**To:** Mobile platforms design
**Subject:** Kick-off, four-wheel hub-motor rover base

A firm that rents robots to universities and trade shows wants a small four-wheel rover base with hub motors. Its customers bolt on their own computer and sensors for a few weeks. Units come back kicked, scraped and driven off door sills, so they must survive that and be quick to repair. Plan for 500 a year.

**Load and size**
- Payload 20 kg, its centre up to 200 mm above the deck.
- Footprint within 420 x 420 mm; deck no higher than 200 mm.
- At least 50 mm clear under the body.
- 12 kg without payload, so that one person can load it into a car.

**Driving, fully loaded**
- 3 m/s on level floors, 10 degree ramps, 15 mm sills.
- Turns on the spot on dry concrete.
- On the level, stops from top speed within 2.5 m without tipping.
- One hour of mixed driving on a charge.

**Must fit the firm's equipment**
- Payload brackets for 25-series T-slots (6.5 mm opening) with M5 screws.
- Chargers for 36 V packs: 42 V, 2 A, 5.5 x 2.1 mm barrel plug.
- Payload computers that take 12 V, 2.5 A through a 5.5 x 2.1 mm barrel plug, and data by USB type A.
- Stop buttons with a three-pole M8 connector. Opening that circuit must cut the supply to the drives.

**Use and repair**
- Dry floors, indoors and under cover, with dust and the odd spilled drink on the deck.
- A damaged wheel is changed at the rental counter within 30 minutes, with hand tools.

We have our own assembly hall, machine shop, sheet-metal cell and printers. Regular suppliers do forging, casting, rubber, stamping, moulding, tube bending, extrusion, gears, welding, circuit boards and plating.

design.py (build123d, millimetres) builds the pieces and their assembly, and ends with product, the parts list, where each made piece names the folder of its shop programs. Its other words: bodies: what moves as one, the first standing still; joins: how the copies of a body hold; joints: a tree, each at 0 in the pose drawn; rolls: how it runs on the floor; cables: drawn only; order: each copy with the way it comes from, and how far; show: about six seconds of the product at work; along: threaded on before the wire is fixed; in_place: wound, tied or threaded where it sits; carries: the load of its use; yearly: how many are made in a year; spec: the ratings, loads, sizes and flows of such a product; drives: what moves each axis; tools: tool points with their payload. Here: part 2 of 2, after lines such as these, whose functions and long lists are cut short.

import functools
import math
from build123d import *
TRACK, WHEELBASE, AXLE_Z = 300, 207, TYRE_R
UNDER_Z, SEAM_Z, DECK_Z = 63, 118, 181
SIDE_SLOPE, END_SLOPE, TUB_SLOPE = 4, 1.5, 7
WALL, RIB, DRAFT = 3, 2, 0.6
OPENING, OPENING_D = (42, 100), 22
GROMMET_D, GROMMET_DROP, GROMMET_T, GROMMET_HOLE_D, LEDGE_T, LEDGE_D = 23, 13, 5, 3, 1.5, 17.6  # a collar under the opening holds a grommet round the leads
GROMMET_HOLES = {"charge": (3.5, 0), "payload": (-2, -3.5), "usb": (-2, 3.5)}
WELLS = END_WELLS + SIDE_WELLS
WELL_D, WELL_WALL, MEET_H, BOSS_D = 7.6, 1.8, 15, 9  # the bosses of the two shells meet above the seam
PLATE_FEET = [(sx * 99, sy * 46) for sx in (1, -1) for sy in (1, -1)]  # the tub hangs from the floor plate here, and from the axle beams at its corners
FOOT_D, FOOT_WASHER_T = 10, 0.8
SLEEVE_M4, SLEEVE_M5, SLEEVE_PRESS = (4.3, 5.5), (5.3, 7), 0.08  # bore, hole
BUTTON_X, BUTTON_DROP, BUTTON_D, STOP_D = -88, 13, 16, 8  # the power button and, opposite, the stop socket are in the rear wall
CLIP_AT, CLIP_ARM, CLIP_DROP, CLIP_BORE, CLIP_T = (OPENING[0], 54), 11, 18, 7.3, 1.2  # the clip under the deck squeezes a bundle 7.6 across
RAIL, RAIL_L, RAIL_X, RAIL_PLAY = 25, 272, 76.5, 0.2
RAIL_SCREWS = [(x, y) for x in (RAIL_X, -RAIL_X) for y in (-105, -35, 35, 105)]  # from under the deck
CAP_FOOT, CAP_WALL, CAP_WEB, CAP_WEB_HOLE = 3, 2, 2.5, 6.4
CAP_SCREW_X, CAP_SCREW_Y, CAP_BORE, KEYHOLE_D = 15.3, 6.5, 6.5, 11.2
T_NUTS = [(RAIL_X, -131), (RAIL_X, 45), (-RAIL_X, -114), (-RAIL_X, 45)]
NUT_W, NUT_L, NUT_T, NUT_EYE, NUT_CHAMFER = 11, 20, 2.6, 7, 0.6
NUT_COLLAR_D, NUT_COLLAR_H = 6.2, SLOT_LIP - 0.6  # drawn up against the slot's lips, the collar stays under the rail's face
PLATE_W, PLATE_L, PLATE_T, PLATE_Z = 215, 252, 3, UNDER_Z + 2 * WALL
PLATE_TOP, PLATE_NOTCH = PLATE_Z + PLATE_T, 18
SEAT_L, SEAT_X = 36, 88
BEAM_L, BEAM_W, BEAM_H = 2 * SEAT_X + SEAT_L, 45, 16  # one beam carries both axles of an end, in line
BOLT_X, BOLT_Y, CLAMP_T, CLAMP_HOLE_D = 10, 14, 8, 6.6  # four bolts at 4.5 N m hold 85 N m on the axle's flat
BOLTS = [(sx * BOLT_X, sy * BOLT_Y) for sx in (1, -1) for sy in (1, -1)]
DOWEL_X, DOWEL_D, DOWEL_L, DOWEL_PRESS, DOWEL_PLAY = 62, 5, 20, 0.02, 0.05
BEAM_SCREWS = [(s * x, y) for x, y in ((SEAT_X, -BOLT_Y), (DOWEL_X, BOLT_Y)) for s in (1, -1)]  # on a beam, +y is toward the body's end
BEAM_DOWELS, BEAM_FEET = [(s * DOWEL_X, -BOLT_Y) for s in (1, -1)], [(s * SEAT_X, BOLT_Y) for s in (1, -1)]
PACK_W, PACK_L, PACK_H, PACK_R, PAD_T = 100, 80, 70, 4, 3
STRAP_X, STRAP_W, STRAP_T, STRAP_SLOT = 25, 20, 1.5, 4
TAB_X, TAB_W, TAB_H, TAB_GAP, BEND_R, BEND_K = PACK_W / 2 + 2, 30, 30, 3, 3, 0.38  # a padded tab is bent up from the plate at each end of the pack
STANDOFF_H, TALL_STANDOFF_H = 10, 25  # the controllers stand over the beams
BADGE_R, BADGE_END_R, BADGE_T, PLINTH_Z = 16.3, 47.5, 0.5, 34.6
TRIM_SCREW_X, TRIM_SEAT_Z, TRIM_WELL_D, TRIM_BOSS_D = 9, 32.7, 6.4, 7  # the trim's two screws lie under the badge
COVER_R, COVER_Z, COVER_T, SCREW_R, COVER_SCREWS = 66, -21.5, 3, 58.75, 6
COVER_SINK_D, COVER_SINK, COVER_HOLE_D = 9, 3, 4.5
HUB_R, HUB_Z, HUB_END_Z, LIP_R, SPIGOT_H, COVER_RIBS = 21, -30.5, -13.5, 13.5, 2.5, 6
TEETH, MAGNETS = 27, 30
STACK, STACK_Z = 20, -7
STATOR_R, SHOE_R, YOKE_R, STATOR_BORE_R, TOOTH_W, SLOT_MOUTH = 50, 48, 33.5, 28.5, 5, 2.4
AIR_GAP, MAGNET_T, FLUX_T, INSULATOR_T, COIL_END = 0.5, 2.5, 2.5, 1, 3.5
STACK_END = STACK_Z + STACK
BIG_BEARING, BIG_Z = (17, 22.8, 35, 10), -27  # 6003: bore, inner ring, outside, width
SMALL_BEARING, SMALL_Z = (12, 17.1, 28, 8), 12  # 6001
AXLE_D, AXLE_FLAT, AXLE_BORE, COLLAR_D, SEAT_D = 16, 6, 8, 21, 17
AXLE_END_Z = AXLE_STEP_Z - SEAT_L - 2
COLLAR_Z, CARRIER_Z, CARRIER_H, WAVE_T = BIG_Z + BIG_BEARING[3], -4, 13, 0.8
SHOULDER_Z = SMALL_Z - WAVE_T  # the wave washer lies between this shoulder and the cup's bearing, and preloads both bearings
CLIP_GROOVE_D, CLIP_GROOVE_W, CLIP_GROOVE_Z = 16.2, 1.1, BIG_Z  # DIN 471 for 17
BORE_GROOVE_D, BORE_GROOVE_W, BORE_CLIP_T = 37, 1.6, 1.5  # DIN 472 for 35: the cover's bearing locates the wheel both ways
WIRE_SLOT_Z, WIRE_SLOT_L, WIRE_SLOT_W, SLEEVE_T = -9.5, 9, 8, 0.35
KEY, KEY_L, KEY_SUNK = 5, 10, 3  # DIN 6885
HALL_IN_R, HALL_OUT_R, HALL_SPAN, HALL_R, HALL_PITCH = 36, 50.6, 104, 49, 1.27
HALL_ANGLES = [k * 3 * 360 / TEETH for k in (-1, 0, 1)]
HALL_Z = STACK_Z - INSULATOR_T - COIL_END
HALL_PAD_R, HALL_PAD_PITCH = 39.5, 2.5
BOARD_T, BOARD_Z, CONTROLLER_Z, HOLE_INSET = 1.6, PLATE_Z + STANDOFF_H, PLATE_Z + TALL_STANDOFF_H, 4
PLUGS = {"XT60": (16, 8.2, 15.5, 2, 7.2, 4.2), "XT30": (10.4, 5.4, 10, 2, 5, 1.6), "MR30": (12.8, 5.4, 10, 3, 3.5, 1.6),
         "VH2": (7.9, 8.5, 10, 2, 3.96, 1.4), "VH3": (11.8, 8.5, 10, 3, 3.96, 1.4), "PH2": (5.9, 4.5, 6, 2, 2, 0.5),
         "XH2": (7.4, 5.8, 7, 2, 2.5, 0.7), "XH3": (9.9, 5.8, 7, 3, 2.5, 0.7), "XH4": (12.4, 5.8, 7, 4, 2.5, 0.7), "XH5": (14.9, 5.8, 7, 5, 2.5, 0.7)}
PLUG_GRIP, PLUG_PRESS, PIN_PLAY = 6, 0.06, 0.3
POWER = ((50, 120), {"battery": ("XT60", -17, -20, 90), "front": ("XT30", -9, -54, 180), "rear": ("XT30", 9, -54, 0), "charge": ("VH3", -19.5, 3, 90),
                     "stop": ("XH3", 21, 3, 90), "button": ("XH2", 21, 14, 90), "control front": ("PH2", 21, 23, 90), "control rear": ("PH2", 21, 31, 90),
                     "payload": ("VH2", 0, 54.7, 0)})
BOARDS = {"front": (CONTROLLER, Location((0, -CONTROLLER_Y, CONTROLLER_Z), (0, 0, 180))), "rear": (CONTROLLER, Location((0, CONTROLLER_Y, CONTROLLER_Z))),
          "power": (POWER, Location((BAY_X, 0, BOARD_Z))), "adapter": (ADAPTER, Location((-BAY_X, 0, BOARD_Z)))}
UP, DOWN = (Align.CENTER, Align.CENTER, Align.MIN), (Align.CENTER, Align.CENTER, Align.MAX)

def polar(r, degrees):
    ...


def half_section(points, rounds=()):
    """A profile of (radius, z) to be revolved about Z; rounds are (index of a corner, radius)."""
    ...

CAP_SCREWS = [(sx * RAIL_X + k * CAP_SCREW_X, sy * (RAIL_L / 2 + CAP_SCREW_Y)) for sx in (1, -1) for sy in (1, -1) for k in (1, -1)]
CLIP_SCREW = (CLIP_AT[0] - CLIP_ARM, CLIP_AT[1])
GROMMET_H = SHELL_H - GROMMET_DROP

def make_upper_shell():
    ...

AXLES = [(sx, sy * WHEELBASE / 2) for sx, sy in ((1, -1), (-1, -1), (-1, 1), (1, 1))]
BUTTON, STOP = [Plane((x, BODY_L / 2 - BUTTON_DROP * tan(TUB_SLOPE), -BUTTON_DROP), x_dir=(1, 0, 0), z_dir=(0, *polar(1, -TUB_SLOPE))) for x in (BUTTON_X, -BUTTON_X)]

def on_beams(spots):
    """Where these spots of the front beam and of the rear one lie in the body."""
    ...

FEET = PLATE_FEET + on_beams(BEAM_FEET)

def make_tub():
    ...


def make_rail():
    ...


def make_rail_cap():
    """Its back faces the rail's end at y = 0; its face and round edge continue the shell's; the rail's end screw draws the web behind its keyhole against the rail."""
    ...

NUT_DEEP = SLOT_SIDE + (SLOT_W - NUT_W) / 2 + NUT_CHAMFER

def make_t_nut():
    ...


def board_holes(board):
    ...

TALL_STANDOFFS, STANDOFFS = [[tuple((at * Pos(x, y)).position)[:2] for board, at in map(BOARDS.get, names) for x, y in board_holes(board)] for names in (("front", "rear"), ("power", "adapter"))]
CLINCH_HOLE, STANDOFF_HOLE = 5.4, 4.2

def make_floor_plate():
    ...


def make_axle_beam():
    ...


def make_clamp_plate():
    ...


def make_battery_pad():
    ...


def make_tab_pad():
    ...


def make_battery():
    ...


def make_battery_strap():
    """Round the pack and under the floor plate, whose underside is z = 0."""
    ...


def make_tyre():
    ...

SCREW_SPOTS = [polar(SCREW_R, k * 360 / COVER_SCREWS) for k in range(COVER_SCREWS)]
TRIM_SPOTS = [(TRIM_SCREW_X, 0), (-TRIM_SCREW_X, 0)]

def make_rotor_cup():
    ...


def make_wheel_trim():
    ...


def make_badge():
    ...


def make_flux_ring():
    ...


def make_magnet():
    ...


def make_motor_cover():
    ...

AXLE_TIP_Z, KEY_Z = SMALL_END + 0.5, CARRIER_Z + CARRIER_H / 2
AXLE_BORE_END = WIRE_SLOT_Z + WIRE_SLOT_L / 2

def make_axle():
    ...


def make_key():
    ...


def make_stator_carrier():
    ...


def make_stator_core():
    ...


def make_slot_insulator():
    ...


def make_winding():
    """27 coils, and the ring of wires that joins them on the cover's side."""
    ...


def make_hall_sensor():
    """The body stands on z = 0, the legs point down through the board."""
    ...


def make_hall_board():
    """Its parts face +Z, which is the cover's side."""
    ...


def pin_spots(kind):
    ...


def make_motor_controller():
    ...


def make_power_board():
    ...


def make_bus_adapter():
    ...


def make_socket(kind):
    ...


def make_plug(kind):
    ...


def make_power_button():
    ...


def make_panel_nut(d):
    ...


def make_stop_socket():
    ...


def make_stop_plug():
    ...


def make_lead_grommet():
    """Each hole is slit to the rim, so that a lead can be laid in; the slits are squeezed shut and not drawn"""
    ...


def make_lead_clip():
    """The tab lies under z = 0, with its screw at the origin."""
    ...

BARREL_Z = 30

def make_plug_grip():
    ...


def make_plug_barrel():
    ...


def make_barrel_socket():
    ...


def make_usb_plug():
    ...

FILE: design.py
# ================================================================ standard parts
def make_ring(bore, outside, high):
    with BuildPart() as part:
        Cylinder(outside / 2, high, align=UP)
        Hole(bore / 2)
    return part.part


def make_screw(d, length, head_d, head_h, dome=0.0, key=0.0):
    """A screw with a hexagon socket for that key, or else a cross recess; dome is how much of the head's height is rounded."""
    r, tip = head_d / 2, d * 0.12
    with BuildPart() as part:
        with BuildSketch(Plane.XZ):
            with BuildLine():
                top = (r * 0.52 if dome else r - d / 12, head_h)
                side = (r, head_h - (dome or d / 10))
                Polyline(top, (0, head_h), (0, -length), (d / 2 - tip, -length), (d / 2, tip - length), (d / 2, 0), (r, 0), side)
                RadiusArc(top, side, r * 1.1) if dome else Line(top, side)
            make_face()
        revolve(axis=Axis.Z)
        with BuildSketch(Plane.XY.offset(head_h)):
            if key:
                RegularPolygon(key / 2, 6, major_radius=False)
            else:
                Rectangle(d, d / 4)
                Rectangle(d / 4, d)
        extrude(amount=-head_h * 0.6, mode=Mode.SUBTRACT)
    return part.part


def make_clinch_nut():
    with BuildPart() as part:
        revolve(half_section([(2, -0.9), (CLINCH_HOLE / 2, -0.9), (CLINCH_HOLE / 2, 0), (3.95, 0), (3.95, 2), (2, 2)]), Axis.Z)
    return part.part


def make_insert(d, length):
    with BuildPart() as part:
        Cylinder(d / 2 + 0.5, length, align=DOWN)
        Hole(d / 2)
    return part.part


def make_sealing_washer():
    """Stretched on the axle; its thin rim runs in the cover's lip."""
    bore, rim = BIG_BEARING[0] / 2 - 0.35, LIP_R + 0.2
    with BuildPart() as part:
        revolve(half_section([(bore, 0), (rim, 0), (rim, 0.6), (rim - 2.5, 2), (bore, 2)]), Axis.Z)
    return part.part


def make_wire_sleeve():
    """As it lies in the axle: along the bore and up through the wire slot, standing out at both ends."""
    with BuildPart() as part:
        for wall, mode in ((0, Mode.ADD), (SLEEVE_T, Mode.SUBTRACT)):
            with Locations((0, 0, AXLE_END_Z - 1)):
                Cylinder(AXLE_BORE / 2 - wall, AXLE_BORE_END - AXLE_END_Z + 1 - wall, align=UP, mode=mode)
            with BuildSketch(Plane.YZ):
                with Locations((0, WIRE_SLOT_Z)):
                    SlotOverall(WIRE_SLOT_L - 2 * wall - 0.06, WIRE_SLOT_W - 2 * wall - 0.06, rotation=90)
            extrude(amount=COLLAR_D / 2 + 1, mode=mode)
    return part.part


def make_dowel_pin():
    with BuildPart() as part:
        Cylinder(DOWEL_D / 2, DOWEL_L, align=UP)
        chamfer(part.edges().filter_by(GeomType.CIRCLE), 0.5)
    return part.part


def make_bore_circlip():
    with BuildPart() as part:
        with BuildSketch():
            Circle(BORE_GROOVE_D / 2)
            Circle(15.4, mode=Mode.SUBTRACT)
            with Locations((14.6, 4.6), (14.6, -4.6)):
                Circle(2.6)
                Circle(1.25, mode=Mode.SUBTRACT)
            Rectangle(20, 3.6, align=(Align.MIN, Align.CENTER), mode=Mode.SUBTRACT)
        extrude(amount=BORE_CLIP_T)
    return part.part


def make_circlip():
    with BuildPart() as part:
        with BuildSketch():
            Circle(10.2)
            with Locations((10, 2.6), (10, -2.6)):
                Circle(2)
                Circle(0.85, mode=Mode.SUBTRACT)
            Circle(CLIP_GROOVE_D / 2, mode=Mode.SUBTRACT)
            Rectangle(14, 1.6, align=(Align.MIN, Align.CENTER), mode=Mode.SUBTRACT)
        extrude(amount=1)
    return part.part


# ================================================================ places
WHEELS = ["front left", "front right", "rear right", "rear left"]
FIXED = [Plane((sx * TRACK / 2, y, AXLE_Z), x_dir=(0, 0, 1), z_dir=(sx, 0, 0)).location for sx, y in AXLES]
TURNED = [at * Rot(0, 0, angle) for at, angle in zip(FIXED, (-97, -77.5, 97, -98))]
SEATS = [Pos(sx * SEAT_X, y, 0) for sx, y in AXLES]
BEAMS = [Location((0, sy * WHEELBASE / 2, PLATE_TOP), (0, 0, 180 * (sy < 0))) for sy in (-1, 1)]
CAPS = [Location((sx * RAIL_X, sy * RAIL_L / 2, DECK_Z - RAIL), (0, 0, 180 * (sy > 0))) for sx in (1, -1) for sy in (-1, 1)]
FLIP, SEAM, CLAMP_Z = Rot(180, 0, 0), Pos(0, 0, SEAM_Z), AXLE_Z + AXLE_FLAT
PANEL_NUT = Pos(0, 0, -WALL * math.cos(math.radians(TUB_SLOPE)) - 3)
SOCKETS = {(board, name): (kind, at * Pos(x, y, BOARD_T) * Rot(0, 0, angle)) for board, ((_, sockets), at) in BOARDS.items() for name, (kind, x, y, angle) in sockets.items()}
LEAD_ENDS = {"charge": Plane((97, 122, 211), z_dir=(20, 30, -10)), "payload": Plane((101, 162, 167), z_dir=(24, 22, -22)), "usb": Plane((74, 166, 160), x_dir=(1, 0, 0), z_dir=(0, 0, -1))}


def on_sockets(kind):
    return [at for k, at in SOCKETS.values() if k == kind]


if __name__ == "__main__":
    rail, cap, t_nut, beam, clamp, strap, tab_pad = make_rail(), make_rail_cap(), make_t_nut(), make_axle_beam(), make_clamp_plate(), make_battery_strap(), make_tab_pad()
    tyre, cup, trim, badge, flux_ring, magnet, cover = make_tyre(), make_rotor_cup(), make_wheel_trim(), make_badge(), make_flux_ring(), make_magnet(), make_motor_cover()
    axle, key, carrier, core, insulator, winding = make_axle(), make_key(), make_stator_carrier(), make_stator_core(), make_slot_insulator(), make_winding()
    hall_sensor, hall_board, controller, circlip, bore_circlip = make_hall_sensor(), make_hall_board(), make_motor_controller(), make_circlip(), make_bore_circlip()
    big_inner, big_outer = make_ring(*BIG_BEARING[:2], BIG_BEARING[3]), make_ring(BIG_BEARING[1] + 0.4, *BIG_BEARING[2:])
    small_inner, small_outer = make_ring(*SMALL_BEARING[:2], SMALL_BEARING[3]), make_ring(SMALL_BEARING[1] + 0.4, *SMALL_BEARING[2:])
    wave_washer = make_ring(12.2, 16.8, WAVE_T)
    washer, floor_washer, seal, sleeve, pin = make_ring(5.3, 10, 1), make_ring(4.3, 9, FOOT_WASHER_T), make_sealing_washer(), make_wire_sleeve(), make_dowel_pin()
    sleeve4, sleeve5 = [make_ring(bore, hole + SLEEVE_PRESS, WALL) for bore, hole in (SLEEVE_M4, SLEEVE_M5)]
    standoff, tall_standoff = [make_ring(3, STANDOFF_HOLE, high) for high in (STANDOFF_H, TALL_STANDOFF_H)]
    clinch_nut, insert3, insert4 = make_clinch_nut(), make_insert(3, 5), make_insert(4, 8)
    cover_screw, board_screw, tapping_screw = make_screw(4, 12, 8, 3.1, 1.7), make_screw(3, 6, 5.6, 2.4, 1.3), make_screw(2.9, 9.5, 5.5, 2.4, 1.2)
    clamp_bolt, shell_screw, cap_screw = make_screw(6, 20, 10, 6, key=5), make_screw(4, 10, 7, 4, key=3), make_screw(3, 8, 5.5, 3, key=2.5)
    floor_screw, screw5, end_screw = make_screw(4, 10, 7.6, 2.2, 1.8, 2.5), make_screw(5, 12, 9.5, 2.75, 2.3, 3), make_screw(6, 12, 10.5, 3.3, 2.7, 4)
    corner_screw, trim_screw = make_screw(4, 16, 7.6, 2.2, 1.8, 2.5), make_screw(3, 8, 5.7, 1.65, 1.4, 2)
    socket, plug = {k: make_socket(k) for k in PLUGS}, {k: make_plug(k) for k in PLUGS}
    assembly = Compound(children=[
        SEAM * make_tub(),  # Tub-1
        SEAM * make_upper_shell(),  # Upper shell-1
        *[Location((x, y, SEAM_Z + MEET_H)) * FLIP * insert4 for x, y in WELLS],  # Shell insert
        *[Location((x, y, SEAM_Z + MEET_H - WALL)) * sleeve4 for x, y in WELLS],  # Shell sleeve
        *[Location((x, y, SEAM_Z + MEET_H - WALL)) * FLIP * shell_screw for x, y in WELLS],  # Shell screw
        *[Location((x, 0, DECK_Z - RAIL)) * rail for x in (RAIL_X, -RAIL_X)],  # Rail
        *[at * cap for at in CAPS],  # Rail cap
        *[at * Location((0, -CAP_WEB, RAIL / 2), (90, 0, 0)) * end_screw for at in CAPS],  # Rail end screw
        *[at * Pos(s * CAP_SCREW_X, -CAP_SCREW_Y, 0) * insert3 for at in CAPS for s in (1, -1)],  # Cap insert
        *[at * Pos(s * CAP_SCREW_X, -CAP_SCREW_Y, CAP_FOOT) * cap_screw for at in CAPS for s in (1, -1)],  # Cap screw
        *[Location((x, y, DECK_Z - RAIL - WALL)) * sleeve5 for x, y in RAIL_SCREWS],  # Rail sleeve
        *[Location((x, y, DECK_Z - RAIL - WALL - 1)) * washer for x, y in RAIL_SCREWS],  # Rail washer
        *[Location((x, y, DECK_Z - RAIL - WALL - 1)) * FLIP * screw5 for x, y in RAIL_SCREWS],  # Rail screw
        *[Location((x, y, DECK_Z - NUT_DEEP)) * t_nut for x, y in T_NUTS],  # T-nut
        Location((*CLIP_SCREW, DECK_Z - WALL - CLIP_DROP)) * make_lead_clip(),  # Lead clip-1
        Location((*CLIP_SCREW, DECK_Z - WALL - CLIP_DROP - 2 * CLIP_T)) * FLIP * tapping_screw,  # Clip screw-1
        Location((*OPENING, SEAM_Z + GROMMET_H)) * make_lead_grommet(),  # Lead grommet-1
        SEAM * BUTTON.location * make_power_button(),  # Power button-1
        SEAM * BUTTON.location * PANEL_NUT * make_panel_nut(BUTTON_D),  # Button nut-1
        SEAM * STOP.location * make_stop_socket(),  # Stop socket-1
        SEAM * STOP.location * PANEL_NUT * make_panel_nut(STOP_D),  # Stop nut-1
        SEAM * STOP.location * make_stop_plug(),  # Stop plug-1
        Location((0, 0, PLATE_Z)) * make_floor_plate(),  # Floor plate-1
        *[Location((x, y, PLATE_TOP)) * clinch_nut for x, y in PLATE_FEET],  # Floor nut
        *[Location((x, y, PLATE_Z - WALL)) * sleeve4 for x, y in FEET],  # Floor sleeve
        *[Location((x, y, PLATE_Z - WALL)) * FLIP * floor_washer for x, y in FEET],  # Floor washer
        *[Location((x, y, PLATE_Z - WALL - FOOT_WASHER_T)) * FLIP * floor_screw for x, y in PLATE_FEET],  # Floor screw
        *[Location((x, y, PLATE_Z - WALL - FOOT_WASHER_T)) * FLIP * corner_screw for x, y in on_beams(BEAM_FEET)],  # Corner screw
        *[Location((x, y, PLATE_Z)) * standoff for x, y in STANDOFFS],  # Standoff
        *[Location((x, y, PLATE_Z)) * tall_standoff for x, y in TALL_STANDOFFS],  # Tall standoff
        *[at * beam for at in BEAMS],  # Axle beam
        *[Location((x, y, PLATE_TOP + BEAM_H - DOWEL_L)) * pin for x, y in on_beams(BEAM_DOWELS)],  # Beam dowel
        *[Location((x, y, PLATE_Z)) * FLIP * screw5 for x, y in on_beams(BEAM_SCREWS)],  # Beam screw
        *[at * Pos(0, 0, CLAMP_Z) * clamp for at in SEATS],  # Clamp plate
        *[at * Pos(x, y, CLAMP_Z + CLAMP_T) * clamp_bolt for at in SEATS for x, y in BOLTS],  # Clamp bolt
        Location((0, 0, PLATE_TOP)) * make_battery_pad(),  # Battery pad-1
        *[Location((s * TAB_X, 0, PLATE_TOP + TAB_H / 2 + BEND_R), (0, -90 * s, 0)) * tab_pad for s in (1, -1)],  # Tab pad
        Location((0, 0, PLATE_TOP + PAD_T)) * make_battery(),  # Battery-1
        *[Location((x, 0, PLATE_Z)) * strap for x in (STRAP_X, -STRAP_X)],  # Battery strap
        *[BOARDS[end][1] * controller for end in ("front", "rear")],  # Motor controller
        BOARDS["power"][1] * make_power_board(),  # Power board-1
        BOARDS["adapter"][1] * make_bus_adapter(),  # Bus adapter-1
        *[at * Pos(x, y, BOARD_T) * board_screw for board, at in BOARDS.values() for x, y in board_holes(board)],  # Board screw
        *[at * socket["XT60"] for at in on_sockets("XT60")],  # XT60 socket
        *[at * plug["XT60"] for at in on_sockets("XT60")],  # XT60 plug
        *[at * socket["XT30"] for at in on_sockets("XT30")],  # XT30 socket
        *[at * plug["XT30"] for at in on_sockets("XT30")],  # XT30 plug
        *[at * socket["MR30"] for at in on_sockets("MR30")],  # MR30 socket
        *[at * plug["MR30"] for at in on_sockets("MR30")],  # MR30 plug
        *[at * socket["VH2"] for at in on_sockets("VH2")],  # VH2 socket
        *[at * plug["VH2"] for at in on_sockets("VH2")],  # VH2 plug
        *[at * socket["VH3"] for at in on_sockets("VH3")],  # VH3 socket
        *[at * plug["VH3"] for at in on_sockets("VH3")],  # VH3 plug
        *[at * socket["PH2"] for at in on_sockets("PH2")],  # PH2 socket
        *[at * plug["PH2"] for at in on_sockets("PH2")],  # PH2 plug
        *[at * socket["XH2"] for at in on_sockets("XH2")],  # XH2 socket
        *[at * plug["XH2"] for at in on_sockets("XH2")],  # XH2 plug
        *[at * socket["XH3"] for at in on_sockets("XH3")],  # XH3 socket
        *[at * plug["XH3"] for at in on_sockets("XH3")],  # XH3 plug
        *[at * socket["XH4"] for at in on_sockets("XH4")],  # XH4 socket
        *[at * plug["XH4"] for at in on_sockets("XH4")],  # XH4 plug
        *[at * socket["XH5"] for at in on_sockets("XH5")],  # XH5 socket
        *[at * plug["XH5"] for at in on_sockets("XH5")],  # XH5 plug
        LEAD_ENDS["charge"].location * make_barrel_socket(),  # Charge socket-1
        LEAD_ENDS["payload"].location * make_plug_grip(),  # Payload plug-1
        LEAD_ENDS["payload"].location * Pos(0, 0, BARREL_Z) * make_plug_barrel(),  # Payload barrel-1
        LEAD_ENDS["usb"].location * make_usb_plug(),  # USB plug-1
        *[at * axle for at in FIXED],  # Axle
        *[at * Pos(SEAT_D / 2 - KEY_SUNK, 0, KEY_Z) * key for at in FIXED],  # Key
        *[at * sleeve for at in FIXED],  # Wire sleeve
        *[at * carrier for at in FIXED],  # Stator carrier
        *[at * Pos(0, 0, STACK_Z) * core for at in FIXED],  # Stator core
        *[at * Pos(0, 0, z) * insulator for at in FIXED for z in (STACK_Z - INSULATOR_T, STACK_END)],  # Slot insulator
        *[at * Pos(0, 0, STACK_Z) * winding for at in FIXED],  # Stator winding
        *[at * Rot(0, 0, a) * Pos(HALL_R, 0, STACK_Z) * hall_sensor for at in FIXED for a in HALL_ANGLES],  # Hall sensor
        *[at * Pos(0, 0, HALL_Z) * FLIP * hall_board for at in FIXED],  # Hall board
        *[at * Pos(0, 0, SHOULDER_Z) * wave_washer for at in FIXED],  # Wave washer
        *[at * Pos(0, 0, SMALL_Z) * small_inner for at in FIXED],  # Cup bearing inner
        *[at * Pos(0, 0, BIG_Z) * big_inner for at in FIXED],  # Cover bearing inner
        *[at * Pos(0, 0, CLIP_GROOVE_Z - 1) * circlip for at in FIXED],  # Circlip
        *[at * Pos(0, 0, CLIP_GROOVE_Z - CLIP_GROOVE_W - 2) * seal for at in FIXED],  # Sealing washer
        *[at * cup for at in TURNED],  # Rotor cup
        *[at * Pos(0, 0, SMALL_Z) * small_outer for at in TURNED],  # Cup bearing outer
        *[at * Pos(0, 0, STACK_Z) * flux_ring for at in TURNED],  # Flux ring
        *[at * Rot(0, 0, k * 360 / MAGNETS) * Pos(0, 0, STACK_Z) * magnet for at in TURNED for k in range(MAGNETS)],  # Rotor magnet
        *[at * tyre for at in TURNED],  # Tyre
        *[at * trim for at in TURNED],  # Wheel trim
        *[at * Pos(x, y, TRIM_SEAT_Z) * trim_screw for at in TURNED for x, y in TRIM_SPOTS],  # Trim screw
        *[at * Pos(0, 0, PLINTH_Z) * badge for at in TURNED],  # Badge
        *[at * cover for at in TURNED],  # Motor cover
        *[at * Pos(0, 0, BIG_Z) * big_outer for at in TURNED],  # Cover bearing outer
        *[at * Pos(0, 0, COLLAR_Z) * bore_circlip for at in TURNED],  # Bore circlip
        *[at * Pos(x, y, COVER_Z + COVER_SINK) * FLIP * cover_screw for at in TURNED for x, y in SCREW_SPOTS],  # Cover screw
    ])


# Rails: 36 V, 30 A from the pack (42 V full) to the power board and its 30 A main fuse. From there:
#   two drive switches in series, both held on through the power button and the stop loop and tested one by one at each start, feed each controller through a 15 A fuse and an XT30 plug;
#   the logic switch (1 A fuse), which stays on for 6 s after the button, feeds each controller's own 12 V (gates), 5 V (Hall sensors) and 3.3 V through a PH2 plug;
#   the payload's converter (2 A time-lag fuse), which the button alone wakes from standby, gives 12 V, 3 A, through a 4 A fuse and a VH2 plug to the barrel plug.
#   The charger's 42 V, 2 A comes in by the barrel socket and a VH3 plug, through a 3 A fuse and a diode.
# Motors: three 16 AWG phase wires (10 A, 29 A peak for 2 s) from an MR30 plug, and a five-core Hall cable from an XH5 plug, both through the hollow axle.
#   The front controller drives the front wheels, the rear one the rear wheels. There are no friction brakes and no fans.
#   Each controller works its supply current out from its shunts and duties, and holds it to 13 A: at least 5 N m a wheel up to 360 rpm, 12 N m from rest, 13 N m at one wheel of its pair.
#   It changes the wheels' speed by 2.2 m/s2 at most, and holds turns to 2.8 m/s2 sideways, so that the robot stays upright with its payload.
#   On a ramp, which it knows by its tilt sensor and gyro, it allows 1.5 m/s and 1 m/s2.
# Braking: each controller returns 2 A at most to the pack, and nothing above 42 V. The rest is burnt in the windings, by a current that gives no torque; suppressors take the spike.
# Data: USB from the payload to the bus adapter (5 V, 0.1 A), then CAN to the front and on to the rear controller, where a link in the last plug brings in the 120 ohm end.
# Stop: the loop runs from an XH3 plug to the M8 socket in the rear wall, which takes a stop button on the payload, a radio stop, or the bridging plug.
#   Opening it, or the power button, takes the supply from all four drives and lets the brake wire in each PH2 lead go high.
#   The controllers then brake at 2.2 m/s2, or 1 m/s2 on a ramp, and short the windings under 30 rpm.
RISE, FALL, BLACK = (0, 0, 1), (0, 0, -1), "black rubber"


def spot(at, x, y, z):
    return (at * Pos(x, y, z)).position


def way(at, x, y, z):
    return spot(at, x, y, z) - at.position


def pole(board, name, k=None):
    """Where a wire leaves its plug: pole k, or the middle for a cable of several cores."""
    kind, at = SOCKETS[board, name]
    return spot(at, *((0, 0) if k is None else pin_spots(kind)[k]), PLUGS[kind][2] + PLUG_GRIP)


def arch(a, b, least=0):
    """Up from a, over, and down to b."""
    across = Vector(b.X - a.X, b.Y - a.Y, 0)
    r, ahead = min(across.length / 2, 16), across.normalized()
    top = max(max(a.Z, b.Z) + r, least)
    crest = [Vector(a.X, a.Y, top) + ahead * r] + [Vector(b.X, b.Y, top) - ahead * r] * (across.length > 2 * r + 1)
    climb, drop = ([(Vector(p.X, p.Y, top - r), heading)] * (top - r > p.Z + 1) for p, heading in ((a, RISE), (b, FALL)))
    return [(a, RISE), *climb, *[(p, ahead) for p in crest], *drop, (b, FALL)]


def cable(d, finish, points):
    return {"d": d, "finish": finish, "through": [["chassis", [round(v, 2) for v in p], [round(v, 3) for v in Vector(heading).normalized()]] for p, heading in points]}


def motor_cables(k):
    """From the winding and the Hall board, through the axle's slot and bore, to the controller."""
    at, (sx, y) = FIXED[k], AXLES[k]
    board, side = "front" if y < 0 else "rear", "b" if sx * y > 0 else "a"
    runs = [(2, colour, x, across, -8.4, [((*polar(YOKE_R - 2.8, angle), HALL_Z + 1.9), (*polar(-1, angle), 0))], pole(board, f"phases {side}", n))
            for n, (colour, x, across, angle) in enumerate((("yellow plastic", -1.3, -2.2, -25), ("green plastic", -2.6, 0, 8), ("blue plastic", -1.3, 2.2, 25)))]
    runs.append((2.4, "black plastic", -0.3, 0, -10.7, [((HALL_PAD_R, 0, HALL_Z - BOARD_T - 1.2), (-1, 0, 0)), ((YOKE_R, 0, HALL_Z - BOARD_T - 1.2), (-1, 0, 0)),
                                                        ((HUB_R + 2, 0, -10.7), (-1, 0, 0))], pole(board, f"hall {side}")))
    cables = []
    for d, colour, x, across, z, start, end in runs:
        bend, rise = 3.2 * d, 10 - x
        inside = [*start, ((COLLAR_D / 2 + 2, across, z), (-1, 0, 0)), ((x + bend, across, z), (-1, 0, 0)), ((x, across, z - bend), (0, 0, -1)), ((x, across, AXLE_END_Z), (0, 0, -1))]
        cables.append(cable(d, colour, [(spot(at, *p), way(at, *heading)) for p, heading in inside] + arch(spot(at, x + rise, across, AXLE_END_Z - rise), end)))
    return cables


def deck_lead(name, d, start, loop, across, lift, outside):
    """From a plug, round a loop over the pack that lets the lid be lifted off, then through the clip and the grommet to its end."""
    x, z, y0 = CLIP_AT[0] + across, DECK_Z - WALL - CLIP_DROP - CLIP_BORE / 2 - CLIP_T + lift, CLIP_AT[1]
    out, back, y, high = loop
    turn = [((out, y, high), (0, -1, 0)), (((out + back) / 2, y - abs(out - back) / 2, high), (back - out, 0, 0)), ((back, y, high), (0, 1, 0))]
    hole, end = Vector(*OPENING, SEAM_Z + GROMMET_H) + GROMMET_HOLES[name], LEAD_ENDS[name]
    up = [((hole.X, hole.Y - hole.Z + z, z), (0, 1, 0)), (hole, RISE), (hole + (0, 0, GROMMET_T), RISE)]
    return cable(d, BLACK, [*start, *turn, ((x, y0 - 8, z), (0, 1, 0)), ((x, y0 + 8, z), (0, 1, 0)), *up, *outside, (end.origin, end.z_dir)])

def wire_link(a, b):
    """A short loop of wire between two poles of one plug."""
    middle, along = (a + b) / 2, (b - a).normalized()
    return cable(1.3, "red plastic", [(a, RISE), (middle - along * 4.5 + (0, 0, 12), RISE), (middle + (0, 0, 16.5), along), (middle + along * 4.5 + (0, 0, 12), FALL), (b, FALL)])


def over_pack(board, name, via):
    return [(pole(board, name), RISE), (Vector(pole(board, name).X, pole(board, name).Y, 125), RISE), *via]


PACK_LEADS = [Vector(PACK_W / 2, POWER[1]["battery"][2] + y, 130) for y, _ in pin_spots("XT60")]
BUTTON_TAIL, STOP_TAIL = spot(SEAM * BUTTON.location, 0, 0, -21), spot(SEAM * STOP.location, 0, 0, -12)
CABLES = [
    *[c for k in range(4) for c in motor_cables(k)],
    *[cable(3.2, colour, [(p, (1, 0, 0)), (pole("power", "battery", k) + (0, 0, 15), FALL), (pole("power", "battery", k), FALL)]) for k, (p, colour) in enumerate(zip(PACK_LEADS, ("black plastic", "red plastic")))],
    *[cable(2.6, colour, arch(pole("power", "front", k), pole("front", "supply", k), 136 + 4 * k)) for k, colour in enumerate(("black plastic", "red plastic"))],
    *[cable(2.6, colour, [(pole("power", "rear", k), RISE), (pole("power", "rear", k) + (0, 18, 22), (0, 1, 0)), ((pole("power", "rear", k).X, 22, 119), (0, 1, 0)), ((55, 52 + 4 * k, 135), (-1, 0, 0)),
                          (pole("rear", "supply", k) + (16, 2 + 3 * k, 24), (-1, -0.1, 0)), (pole("rear", "supply", k), FALL)]) for k, colour in enumerate(("black plastic", "red plastic"))],
    *[cable(2.4, "grey plastic", arch(pole("power", f"control {end}"), pole(end, "control"), 144)) for end in ("front", "rear")],
    cable(3, "grey plastic", arch(pole("adapter", "can"), pole("front", "can out"), 136)),
    cable(3, "grey plastic", arch(pole("front", "can in"), pole("rear", "can in"), 150)),
    wire_link(pole("rear", "can out", 1), pole("rear", "can out", 3)),
    cable(2.6, "black plastic", [(STOP_TAIL, -STOP.z_dir), ((84, 105, 116), (0, -1, 0.4)), ((88, 50, 130), (0.2, -1, 0)), (pole("power", "stop") + (-4, 16, 34), (0.3, -1, -0.2)), (pole("power", "stop"), FALL)]),
    cable(2.6, "black plastic", [(BUTTON_TAIL, -BUTTON.z_dir), ((BUTTON_X + 16, 92, 128), (1, -0.8, 0.5)), ((-30, 74, 138), (1, -0.1, 0)), ((50, 70, 138), (1, -0.2, 0)),
                                 (pole("power", "button") + (-12, 20, 30), (0.6, -1, -0.4)), (pole("power", "button"), FALL)]),
    deck_lead("charge", 3.8, over_pack("power", "charge", [((57, -22, 149), (-0.1, -1, 0.2))]), (55, 11, -70, 154), 1.4, -1.2, [((51, 103, 185), (0.8, 0.4, 1)), ((68, 113, 203), (1, 0.4, 0.7))]),
    deck_lead("payload", 3.5, over_pack("power", "payload", [((74, 36, 142), (-0.4, -1, 0.2)), ((55, 14, 150), (-0.6, -1, 0.3))]), (46, 6, -55, 161), -0.2, 2,
              [((44, 101, 186), (0.5, 0.6, 1)), ((62, 120, 196), (0.7, 1, 0)), ((88, 149, 185), (0.6, 0.8, -0.6))]),
    deck_lead("usb", 3.2, over_pack("adapter", "usb", [((-56, 2, 148), (0.6, -1, 0.3))]), (-46, -6, -60, 157), -2, -0.8,
              [((45, 107, 190), (0.5, 0.4, 1)), ((72, 128, 208), (0.7, 1, 0)), ((80, 160, 186), (0, 0.5, -1))]),
]


# ================================================================ product
def copies(name, first, last=None):
    return [f"{name}-{n}" for n in range(first, (last or first) + 1)]


def of(k, name, each=1):
    """The copies of a piece in wheel k."""
    return copies(name, k * each + 1, (k + 1) * each)


def put(names, heading=None, travel=30):
    return {"put": names} if heading is None else {"put": names, "from": list(heading), "travel": travel}


def plugs_of(part, board):
    """The socket or plug copies on a board."""
    return [f"{kind} {part}-{on_sockets(kind).index(at) + 1}" for (b, _), (kind, at) in SOCKETS.items() if b == board]


BOARD_COPY = {"front": "Motor controller-1", "rear": "Motor controller-2", "power": "Power board-1", "adapter": "Bus adapter-1"}
ALL_STANDOFFS = copies("Standoff", 1, len(STANDOFFS)) + copies("Tall standoff", 1, len(TALL_STANDOFFS))
TURNING = {"Rotor cup": 1, "Cup bearing outer": 1, "Flux ring": 1, "Rotor magnet": MAGNETS, "Tyre": 1, "Wheel trim": 1, "Trim screw": len(TRIM_SPOTS), "Badge": 1,
           "Motor cover": 1, "Cover bearing outer": 1, "Bore circlip": 1, "Cover screw": COVER_SCREWS}


def wheel_joins(k):
    """The inner ring of the cup's bearing has no join: it slides on the axle, between the wave washer and its own balls."""
    pairs = [("Stator carrier", "Axle", "press"), ("Stator core", "Stator carrier", "press"), ("Hall board", "Stator winding", "glue"), ("Cover bearing inner", "Axle", "press"),
             ("Sealing washer", "Axle", "press"), ("Circlip", "Axle", "snap"), ("Flux ring", "Rotor cup", "press"), ("Bore circlip", "Motor cover", "snap"),
             ("Cup bearing outer", "Rotor cup", "press"), ("Cover bearing outer", "Motor cover", "press"), ("Badge", "Wheel trim", "glue"),
             ("Tyre", "Rotor cup", "clamp")]
    return ([[*of(k, a), *of(k, b), how] for a, b, how in pairs] + [[m, *of(k, "Flux ring"), "glue"] for m in of(k, "Rotor magnet", MAGNETS)]
            + [[s, *of(k, "Hall board"), "solder"] for s in of(k, "Hall sensor", 3)])


def wheel_steps(k):
    """The cover's bearing is pressed on while the axle's tip is free to stand on the anvil; the tip then slides into the cup's bearing."""
    out, back, name = (AXLES[k][0], 0, 0), (-AXLES[k][0], 0, 0), WHEELS[k]
    return [
        {"group": f"{name} cover", "steps": [put(of(k, "Motor cover")), put(of(k, "Cover bearing outer") + of(k, "Cover bearing inner"), out), put(of(k, "Bore circlip"), out)]},
        {"group": f"{name} stator", "steps": [
            put(of(k, "Axle")), put(of(k, "Key"), RISE), put(of(k, "Stator carrier"), out, 40),
            put(of(k, "Stator core") + of(k, "Slot insulator", 2) + of(k, "Stator winding"), back, 110),
            put(of(k, "Hall sensor", 3), back), put(of(k, "Hall board"), back), {"put": of(k, "Wire sleeve"), "in_place": "threaded"},
            put([f"@{name} cover"], back, 90), put(of(k, "Circlip"), back, 70), put(of(k, "Sealing washer"), back, 70), put(of(k, "Wave washer"), out)]},
        # The magnets are pushed off a loading mandrel, the north poles and then the south poles, until they stop on the cup's ribs; it stays in while the glue sets.
        {"group": f"{name} wheel", "steps": [
            put(of(k, "Rotor cup")), put(of(k, "Cup bearing outer") + of(k, "Cup bearing inner"), back, 50), put(of(k, "Flux ring"), back, 50),
            *[put(of(k, "Rotor magnet", MAGNETS)[first::2], back, 50) for first in (0, 1)],
            put(of(k, "Tyre"), back, 60), put([f"@{name} stator"], back, 60), put(of(k, "Cover screw", COVER_SCREWS), back),
            put(of(k, "Wheel trim"), out), put(of(k, "Trim screw", len(TRIM_SPOTS)), out), put(of(k, "Badge"), out)]},
    ]


def rail_steps(k):
    return {"group": f"rail {k + 1}", "steps": [
        put(of(k, "Rail")), put(copies("T-nut", 2 * k + 1), (0, -1, 0), 60), put(copies("T-nut", 2 * k + 2), (0, 1, 0), 120),
        *[put(copies(piece, 2 * k + n), (0, sy, 0)) for piece in ("Rail cap", "Rail end screw") for n, sy in ((1, -1), (2, 1))]]}


def made(folder, material, finish):
    return {"folder": folder, "material": material, "finish": finish}


def bought(name, material, finish, grams, **more):
    return {"bought": name, "material": material, "finish": finish, "grams": grams, **more}


def thread(male, d, pitch, z0, z1):
    return [{"male": male, "d": d, "pitch": pitch, "from": [0, 0, z0], "to": [0, 0, z1]}]


STATOR = "wound stator of an outer-rotor hub motor, 27 slots, 100 x 20, 36 V 250 W, 16 rpm/V"
BARREL_PLUG = "barrel plug 5.5 x 2.1, moulded on its lead, 12 V 3 A"
PLUG_NAMES = {"XT60": ("XT60, 30 A", "yellow plastic", 4), "XT30": ("XT30, 15 A", "yellow plastic", 1), "MR30": ("MR30, three poles, 15 A, 30 A peak", "yellow plastic", 1.2),
              "VH2": ("JST VH, two poles, 10 A", "white plastic", 0.8), "VH3": ("JST VH, three poles, 10 A", "white plastic", 1.1), "PH2": ("JST PH, two poles, 2 A", "white plastic", 0.2),
              "XH2": ("JST XH, two poles, 3 A", "white plastic", 0.3), "XH3": ("JST XH, three poles, 3 A", "white plastic", 0.4),
              "XH4": ("JST XH, four poles, 3 A", "white plastic", 0.5), "XH5": ("JST XH, five poles, 3 A", "white plastic", 0.6)}
SLEEVE4 = bought("split steel compression limiter M4, 5.6 x 3", "spring steel", "zinc steel", 0.2)
TOP_SPEED = 360 * 6  # 360 rpm, in degrees a second

product = {
    "name": "Four-wheel hub-motor rover base",
    "yearly": 500,
    "pieces": {
        "Tub": made("tub", "ABS", "#2c2d2e plastic"),
        "Upper shell": made("upper_shell", "ABS", "#2c2d2e plastic"),
        "Rail": made("rail", "aluminium 6063-T6", "aluminium"),
        "Rail cap": made("rail_cap", "ABS", "#2c2d2e plastic"),
        "Floor plate": made("floor_plate", "aluminium 5052-H32", "aluminium"),
        "Axle beam": made("axle_beam", "aluminium 6061-T6", "aluminium"),
        "Clamp plate": made("clamp_plate", "structural steel S355", "zinc steel"),
        "Battery pad": made("battery_pad", "foam", "dark grey foam"),
        "Tab pad": made("tab_pad", "foam", "dark grey foam"),
        "Motor controller": made("motor_controller", "FR4", "green plastic"),
        "Power board": made("power_board", "FR4", "green plastic"),
        "Bus adapter": made("bus_adapter", "FR4", "green plastic"),
        "Hall board": made("hall_board", "FR4", "green plastic"),
        "Axle": made("axle", "steel C45", "blackened steel"),
        "Stator carrier": made("stator_carrier", "aluminium A380", "aluminium"),
        "Rotor cup": made("rotor_cup", "aluminium A380", "aluminium"),
        "Motor cover": made("motor_cover", "aluminium A380", "aluminium"),
        "Flux ring": made("flux_ring", "mild steel S235", "zinc steel"),
        "Tyre": made("tyre", "rubber NR", "black rubber"),
        "Wheel trim": made("wheel_trim", "ABS", "#1e1e20 plastic"),
        "Badge": made("badge", "aluminium 5052-H32", "aluminium"),
        "Stator core": bought(STATOR, "electrical steel M400-50A", "steel", 515),
        "Slot insulator": bought(STATOR, "phenolic laminate", "yellow plastic", 4),
        "Stator winding": bought(STATOR, "copper", "copper", 235),
        "Rotor magnet": bought("neodymium arc magnet N35H, 20 x 10.7 x 2.5", "steel", "nickel", 3.9),
        "Hall sensor": bought("Hall latch SS41F, TO-92S, 5 V", "bakelite", "black plastic", 0.1),
        "Key": bought("parallel key DIN 6885 A 5 x 5 x 10", "steel C45", "steel", 1.8),
        "Cup bearing inner": {"bought": "BEARING 6001"},
        "Cup bearing outer": {"bought": "BEARING 6001"},
        "Cover bearing inner": {"bought": "BEARING 6003"},
        "Cover bearing outer": {"bought": "BEARING 6003"},
        "Wave washer": bought("wave washer 12.2 x 16.8 x 0.25, 1.6 high when free", "spring steel", "blackened steel", 0.3, flexible=True),
        "Circlip": bought("circlip DIN 471 17 x 1", "spring steel", "blackened steel", 0.8, flexible=True),
        "Bore circlip": bought("circlip DIN 472 35 x 1.5", "spring steel", "blackened steel", 3.5, flexible=True),
        "Sealing washer": bought("sealing washer 17 x 27 x 2, NBR", "rubber NBR", "black rubber", 0.9),
        "Wire sleeve": bought("silicone-coated glass braid sleeve 7 x 90", "fabric", "black fabric", 1, flexible=True),
        "Cover screw": {"bought": "ISO7045 M4x12"},
        "Trim screw": {"bought": "ISO7380 M3x8"},
        "Clip screw": {"bought": "TAPPING 2.9x9.5"},
        "Shell insert": {"bought": "INSERT M4x8"},
        "Shell sleeve": SLEEVE4,
        "Floor sleeve": SLEEVE4,
        "Rail sleeve": bought("split steel compression limiter M5, 7.1 x 3", "spring steel", "zinc steel", 0.4),
        "Shell screw": {"bought": "ISO4762 M4x10"},
        "Cap insert": {"bought": "INSERT M3x5"},
        "Cap screw": {"bought": "ISO4762 M3x8", "finish": "blackened steel"},
        "Rail end screw": {"bought": "ISO7380 M6x12", "finish": "blackened steel"},
        "Rail screw": {"bought": "ISO7380 M5x12"},
        "Rail washer": {"bought": "ISO7089 M5"},
        "Floor nut": {"bought": "CLINCH M4"},
        "Floor washer": {"bought": "ISO7089 M4"},
        "Floor screw": {"bought": "ISO7380 M4x10"},
        "Corner screw": {"bought": "ISO7380 M4x16"},
        "Beam screw": {"bought": "ISO7380 M5x12"},
        "Beam dowel": {"bought": "ISO2338 5x20"},
        "Clamp bolt": {"bought": "ISO4762 M6x20"},
        "Standoff": {"bought": "STANDOFF M3x10"},
        "Tall standoff": {"bought": "STANDOFF M3x25"},
        "Board screw": {"bought": "ISO7045 M3x6"},
        "T-nut": bought("slide-in T-nut M5, 25 series", "mild steel S235", "zinc steel", 4.3, threads=thread(False, 5, 0.8, NUT_T + NUT_COLLAR_H, 0)),
        "Lead clip": bought("nylon P-clip for 7.5 mm cable", "PA6", "black plastic", 0.7),
        "Lead grommet": bought("slit sealing insert for cable glands, 23 x 5, three holes of 3, EPDM", "rubber EPDM", "black rubber", 2.2),
        "Power button": bought("latching push-button switch, 16 mm, 48 V 3 A", "stainless steel 304", "stainless steel", 14, threads=thread(True, BUTTON_D, 1, 0, -13)),
        "Button nut": bought("panel nut M16 x 1", "brass C360", "nickel", 2.5, threads=thread(False, BUTTON_D, 1, 0, 3)),
        "Stop socket": bought("panel connector M8, three poles, 60 V 4 A", "brass C360", "nickel", 5, threads=thread(True, STOP_D, 1, 0, -9) + thread(True, STOP_D, 1, 8, 2)),
        "Stop nut": bought("panel nut M8 x 1", "brass C360", "nickel", 1.1, threads=thread(False, STOP_D, 1, 0, 3)),
        "Stop plug": bought("bridging plug M8, three poles, 60 V 4 A", "PA6", "black plastic", 3, threads=thread(False, STOP_D, 1, 3, 8)),
        "Battery": bought("lithium-ion battery pack 10S2P 36 V 4.4 Ah 30 A with protection board and thermistor", "PVC", "blue plastic", 980),
        "Battery strap": bought("hook-and-loop webbing strap 20 x 370", "fabric", "black fabric", 7, flexible=True),
        "Charge socket": bought("barrel socket 5.5 x 2.1, moulded on its lead, 42 V 2 A", "PVC", "black plastic", 6),
        "Payload plug": bought(BARREL_PLUG, "PVC", "black plastic", 3),
        "Payload barrel": bought(BARREL_PLUG, "brass C360", "nickel", 1.5),
        "USB plug": bought("USB type A plug, moulded on its lead", "PVC", "black plastic", 6),
        **{f"{kind} {part}": bought(f"{what} {name}", "PA6", finish, grams) for kind, (name, finish, grams) in PLUG_NAMES.items() for part, what in (("socket", "board socket"), ("plug", "keyed plug"))},
    },
    "bodies": {"chassis": ["Tub-1"], **{name: [c for piece, each in TURNING.items() for c in of(k, piece, each)] for k, name in enumerate(WHEELS)}},
    "joins": [
        *[j for k in range(4) for j in wheel_joins(k)],
        # The inserts are knurled, and melted in with a hot tip
        *[[c, "Upper shell-1", "press"] for c in copies("Shell insert", 1, len(WELLS)) + copies("Cap insert", 1, len(CAP_SCREWS))],
        *[[c, "Tub-1", "press"] for c in copies("Shell sleeve", 1, len(WELLS)) + copies("Floor sleeve", 1, len(FEET))],
        *[[c, "Upper shell-1", "press"] for c in copies("Rail sleeve", 1, len(RAIL_SCREWS)) + ["Lead grommet-1"]],
        *[[c, f"Axle beam-{k + 1}", "press"] for k in range(2) for c in of(k, "Beam dowel", len(BEAM_DOWELS))],
        # Nuts and standoffs clinch: the plate's metal flows into their grooves
        *[[c, "Floor plate-1", "press"] for c in copies("Floor nut", 1, len(PLATE_FEET)) + ALL_STANDOFFS],
        *[[c, f"Rail-{n // 2 + 1}", "rests"] for n, c in enumerate(copies("T-nut", 1, len(T_NUTS)))],
        # The straps are drawn tight and close on themselves by hook and loop
        *[[c, other, "tie"] for c in copies("Battery strap", 1, 2) for other in ("Battery-1", "Floor plate-1")],
        *[[c, "Floor plate-1", "glue"] for c in ["Battery pad-1", *copies("Tab pad", 1, 2)]],
        *[[s, copy, "solder"] for board, copy in BOARD_COPY.items() for s in plugs_of("socket", board)],
        # The plugs hold by their sprung contacts, and pull out by hand
        *[[p, s, "press"] for board in BOARD_COPY for p, s in zip(plugs_of("plug", board), plugs_of("socket", board))],
    ],
    "joints": [{"name": name, "type": "hinge", "on": "chassis", "moves": name, "at": list(at.position), "axis": [1, 0, 0]} for name, at in zip(WHEELS, FIXED)],
    "drives": [{"joint": name, "by": [*of(k, "Stator core"), of(k, "Rotor magnet", MAGNETS)[0]], "rated": 5, "peak": 13, "speed": TOP_SPEED, "brake": False} for k, name in enumerate(WHEELS)],
    "rolls": {"along": [0, -1, 0], "wheels": [[name, *of(k, "Tyre")] for k, name in enumerate(WHEELS)]},
    "tools": [{"on": "Rail-1", "at": [0, 0, DECK_Z], "payload_kg": 20}],
    "carries": [{"on": copies("Rail", 1, 2), "newtons": 200}],
    "cables": CABLES,
    # The screws have a dry nylon patch, since liquid lockers crack ABS. Those whose heads bear on plastic are set lightly: caps and trims 0.2 N m, rail ends 0.5 N m.
    # The bearings' outer rings go in with retaining compound, which holds them when the aluminium is warm; it isn't listed
    "order": [
        *[step for k in range(4) for step in wheel_steps(k)],
        *[{"group": f"{board} board", "steps": [put([copy]), put(plugs_of("socket", board), RISE)]} for board, copy in BOARD_COPY.items()],
        *[{"group": f"beam {k + 1}", "steps": [put(of(k, "Axle beam")), put(of(k, "Beam dowel", len(BEAM_DOWELS)), RISE)]} for k in range(2)],
        {"group": "floor", "steps": [
            put(["Floor plate-1"]), put(copies("Floor nut", 1, len(PLATE_FEET)), RISE), put(ALL_STANDOFFS, FALL),
            put(["@beam 1"], RISE), put(["@beam 2"], RISE), put(copies("Beam screw", 1, 2 * len(BEAM_SCREWS)), FALL),
            put(["Battery pad-1"], RISE), put(["Tab pad-1"], (-1, 0, 0)), put(["Tab pad-2"], (1, 0, 0)), put(["Battery-1"], RISE, 40), {"put": copies("Battery strap", 1, 2), "in_place": "threaded"}]},
        *[rail_steps(k) for k in range(2)],
        {"group": "lid", "steps": [
            put(["Upper shell-1"]), put(copies("Shell insert", 1, len(WELLS)), FALL), put(copies("Cap insert", 1, len(CAP_SCREWS)), RISE, 40),
            put(copies("Rail sleeve", 1, len(RAIL_SCREWS)), RISE, 40), put(["@rail 1"], RISE, 40), put(["@rail 2"], RISE, 40), put(copies("Cap screw", 1, len(CAP_SCREWS)), RISE, 40),
            put(copies("Rail washer", 1, len(RAIL_SCREWS)), FALL, 50), put(copies("Rail screw", 1, len(RAIL_SCREWS)), FALL, 60),
            put(["Lead grommet-1"], RISE), put(["Lead clip-1"], FALL, 60), put(["Clip screw-1"], FALL, 60)]},
        put(["Tub-1"]), put(copies("Shell sleeve", 1, len(WELLS)) + copies("Floor sleeve", 1, len(FEET)), RISE, 80),
        put(["@floor"], RISE, 90), put(copies("Floor washer", 1, len(FEET)), FALL),
        put(copies("Floor screw", 1, len(PLATE_FEET)) + copies("Corner screw", 1, 2 * len(BEAM_FEET)), FALL),
        put(["Power button-1", "Stop socket-1"], BUTTON.z_dir), {"put": ["Button nut-1", "Stop nut-1"], "path": [list(-BUTTON.z_dir * 22), [0, 0, 50]]}, put(["Stop plug-1"], STOP.z_dir),
        *[put([f"@{name} wheel"], (sx, 0, 0), 70) for name, (sx, _) in zip(WHEELS, AXLES)],
        put(copies("Clamp plate", 1, 4), RISE, 60), put(copies("Clamp bolt", 1, 4 * len(BOLTS)), RISE, 60),
        *[put([f"@{board} board"], RISE, 80) for board in BOARD_COPY], put(copies("Board screw", 1, len(ALL_STANDOFFS)), RISE, 70),
        put([p for board in BOARD_COPY for p in plugs_of("plug", board)], RISE, 70),
        put(["@lid"], RISE, 60), put(copies("Shell screw", 1, len(WELLS)), FALL, 90),
        # These ends are moulded on their leads, which hold them; they pass through the deck before the lid is shut
        put(["Charge socket-1", "Payload plug-1", "Payload barrel-1", "USB plug-1"], (0, 1, 0), 40),
    ],
    "show": [{"move": {"roll": 520}, "seconds": 2}, {"move": {"roll": -260}, "seconds": 2.5}, {"move": {"roll": 0}, "seconds": 1.5}],
    "spec": {"grams": 12000, "volts": 36},
}
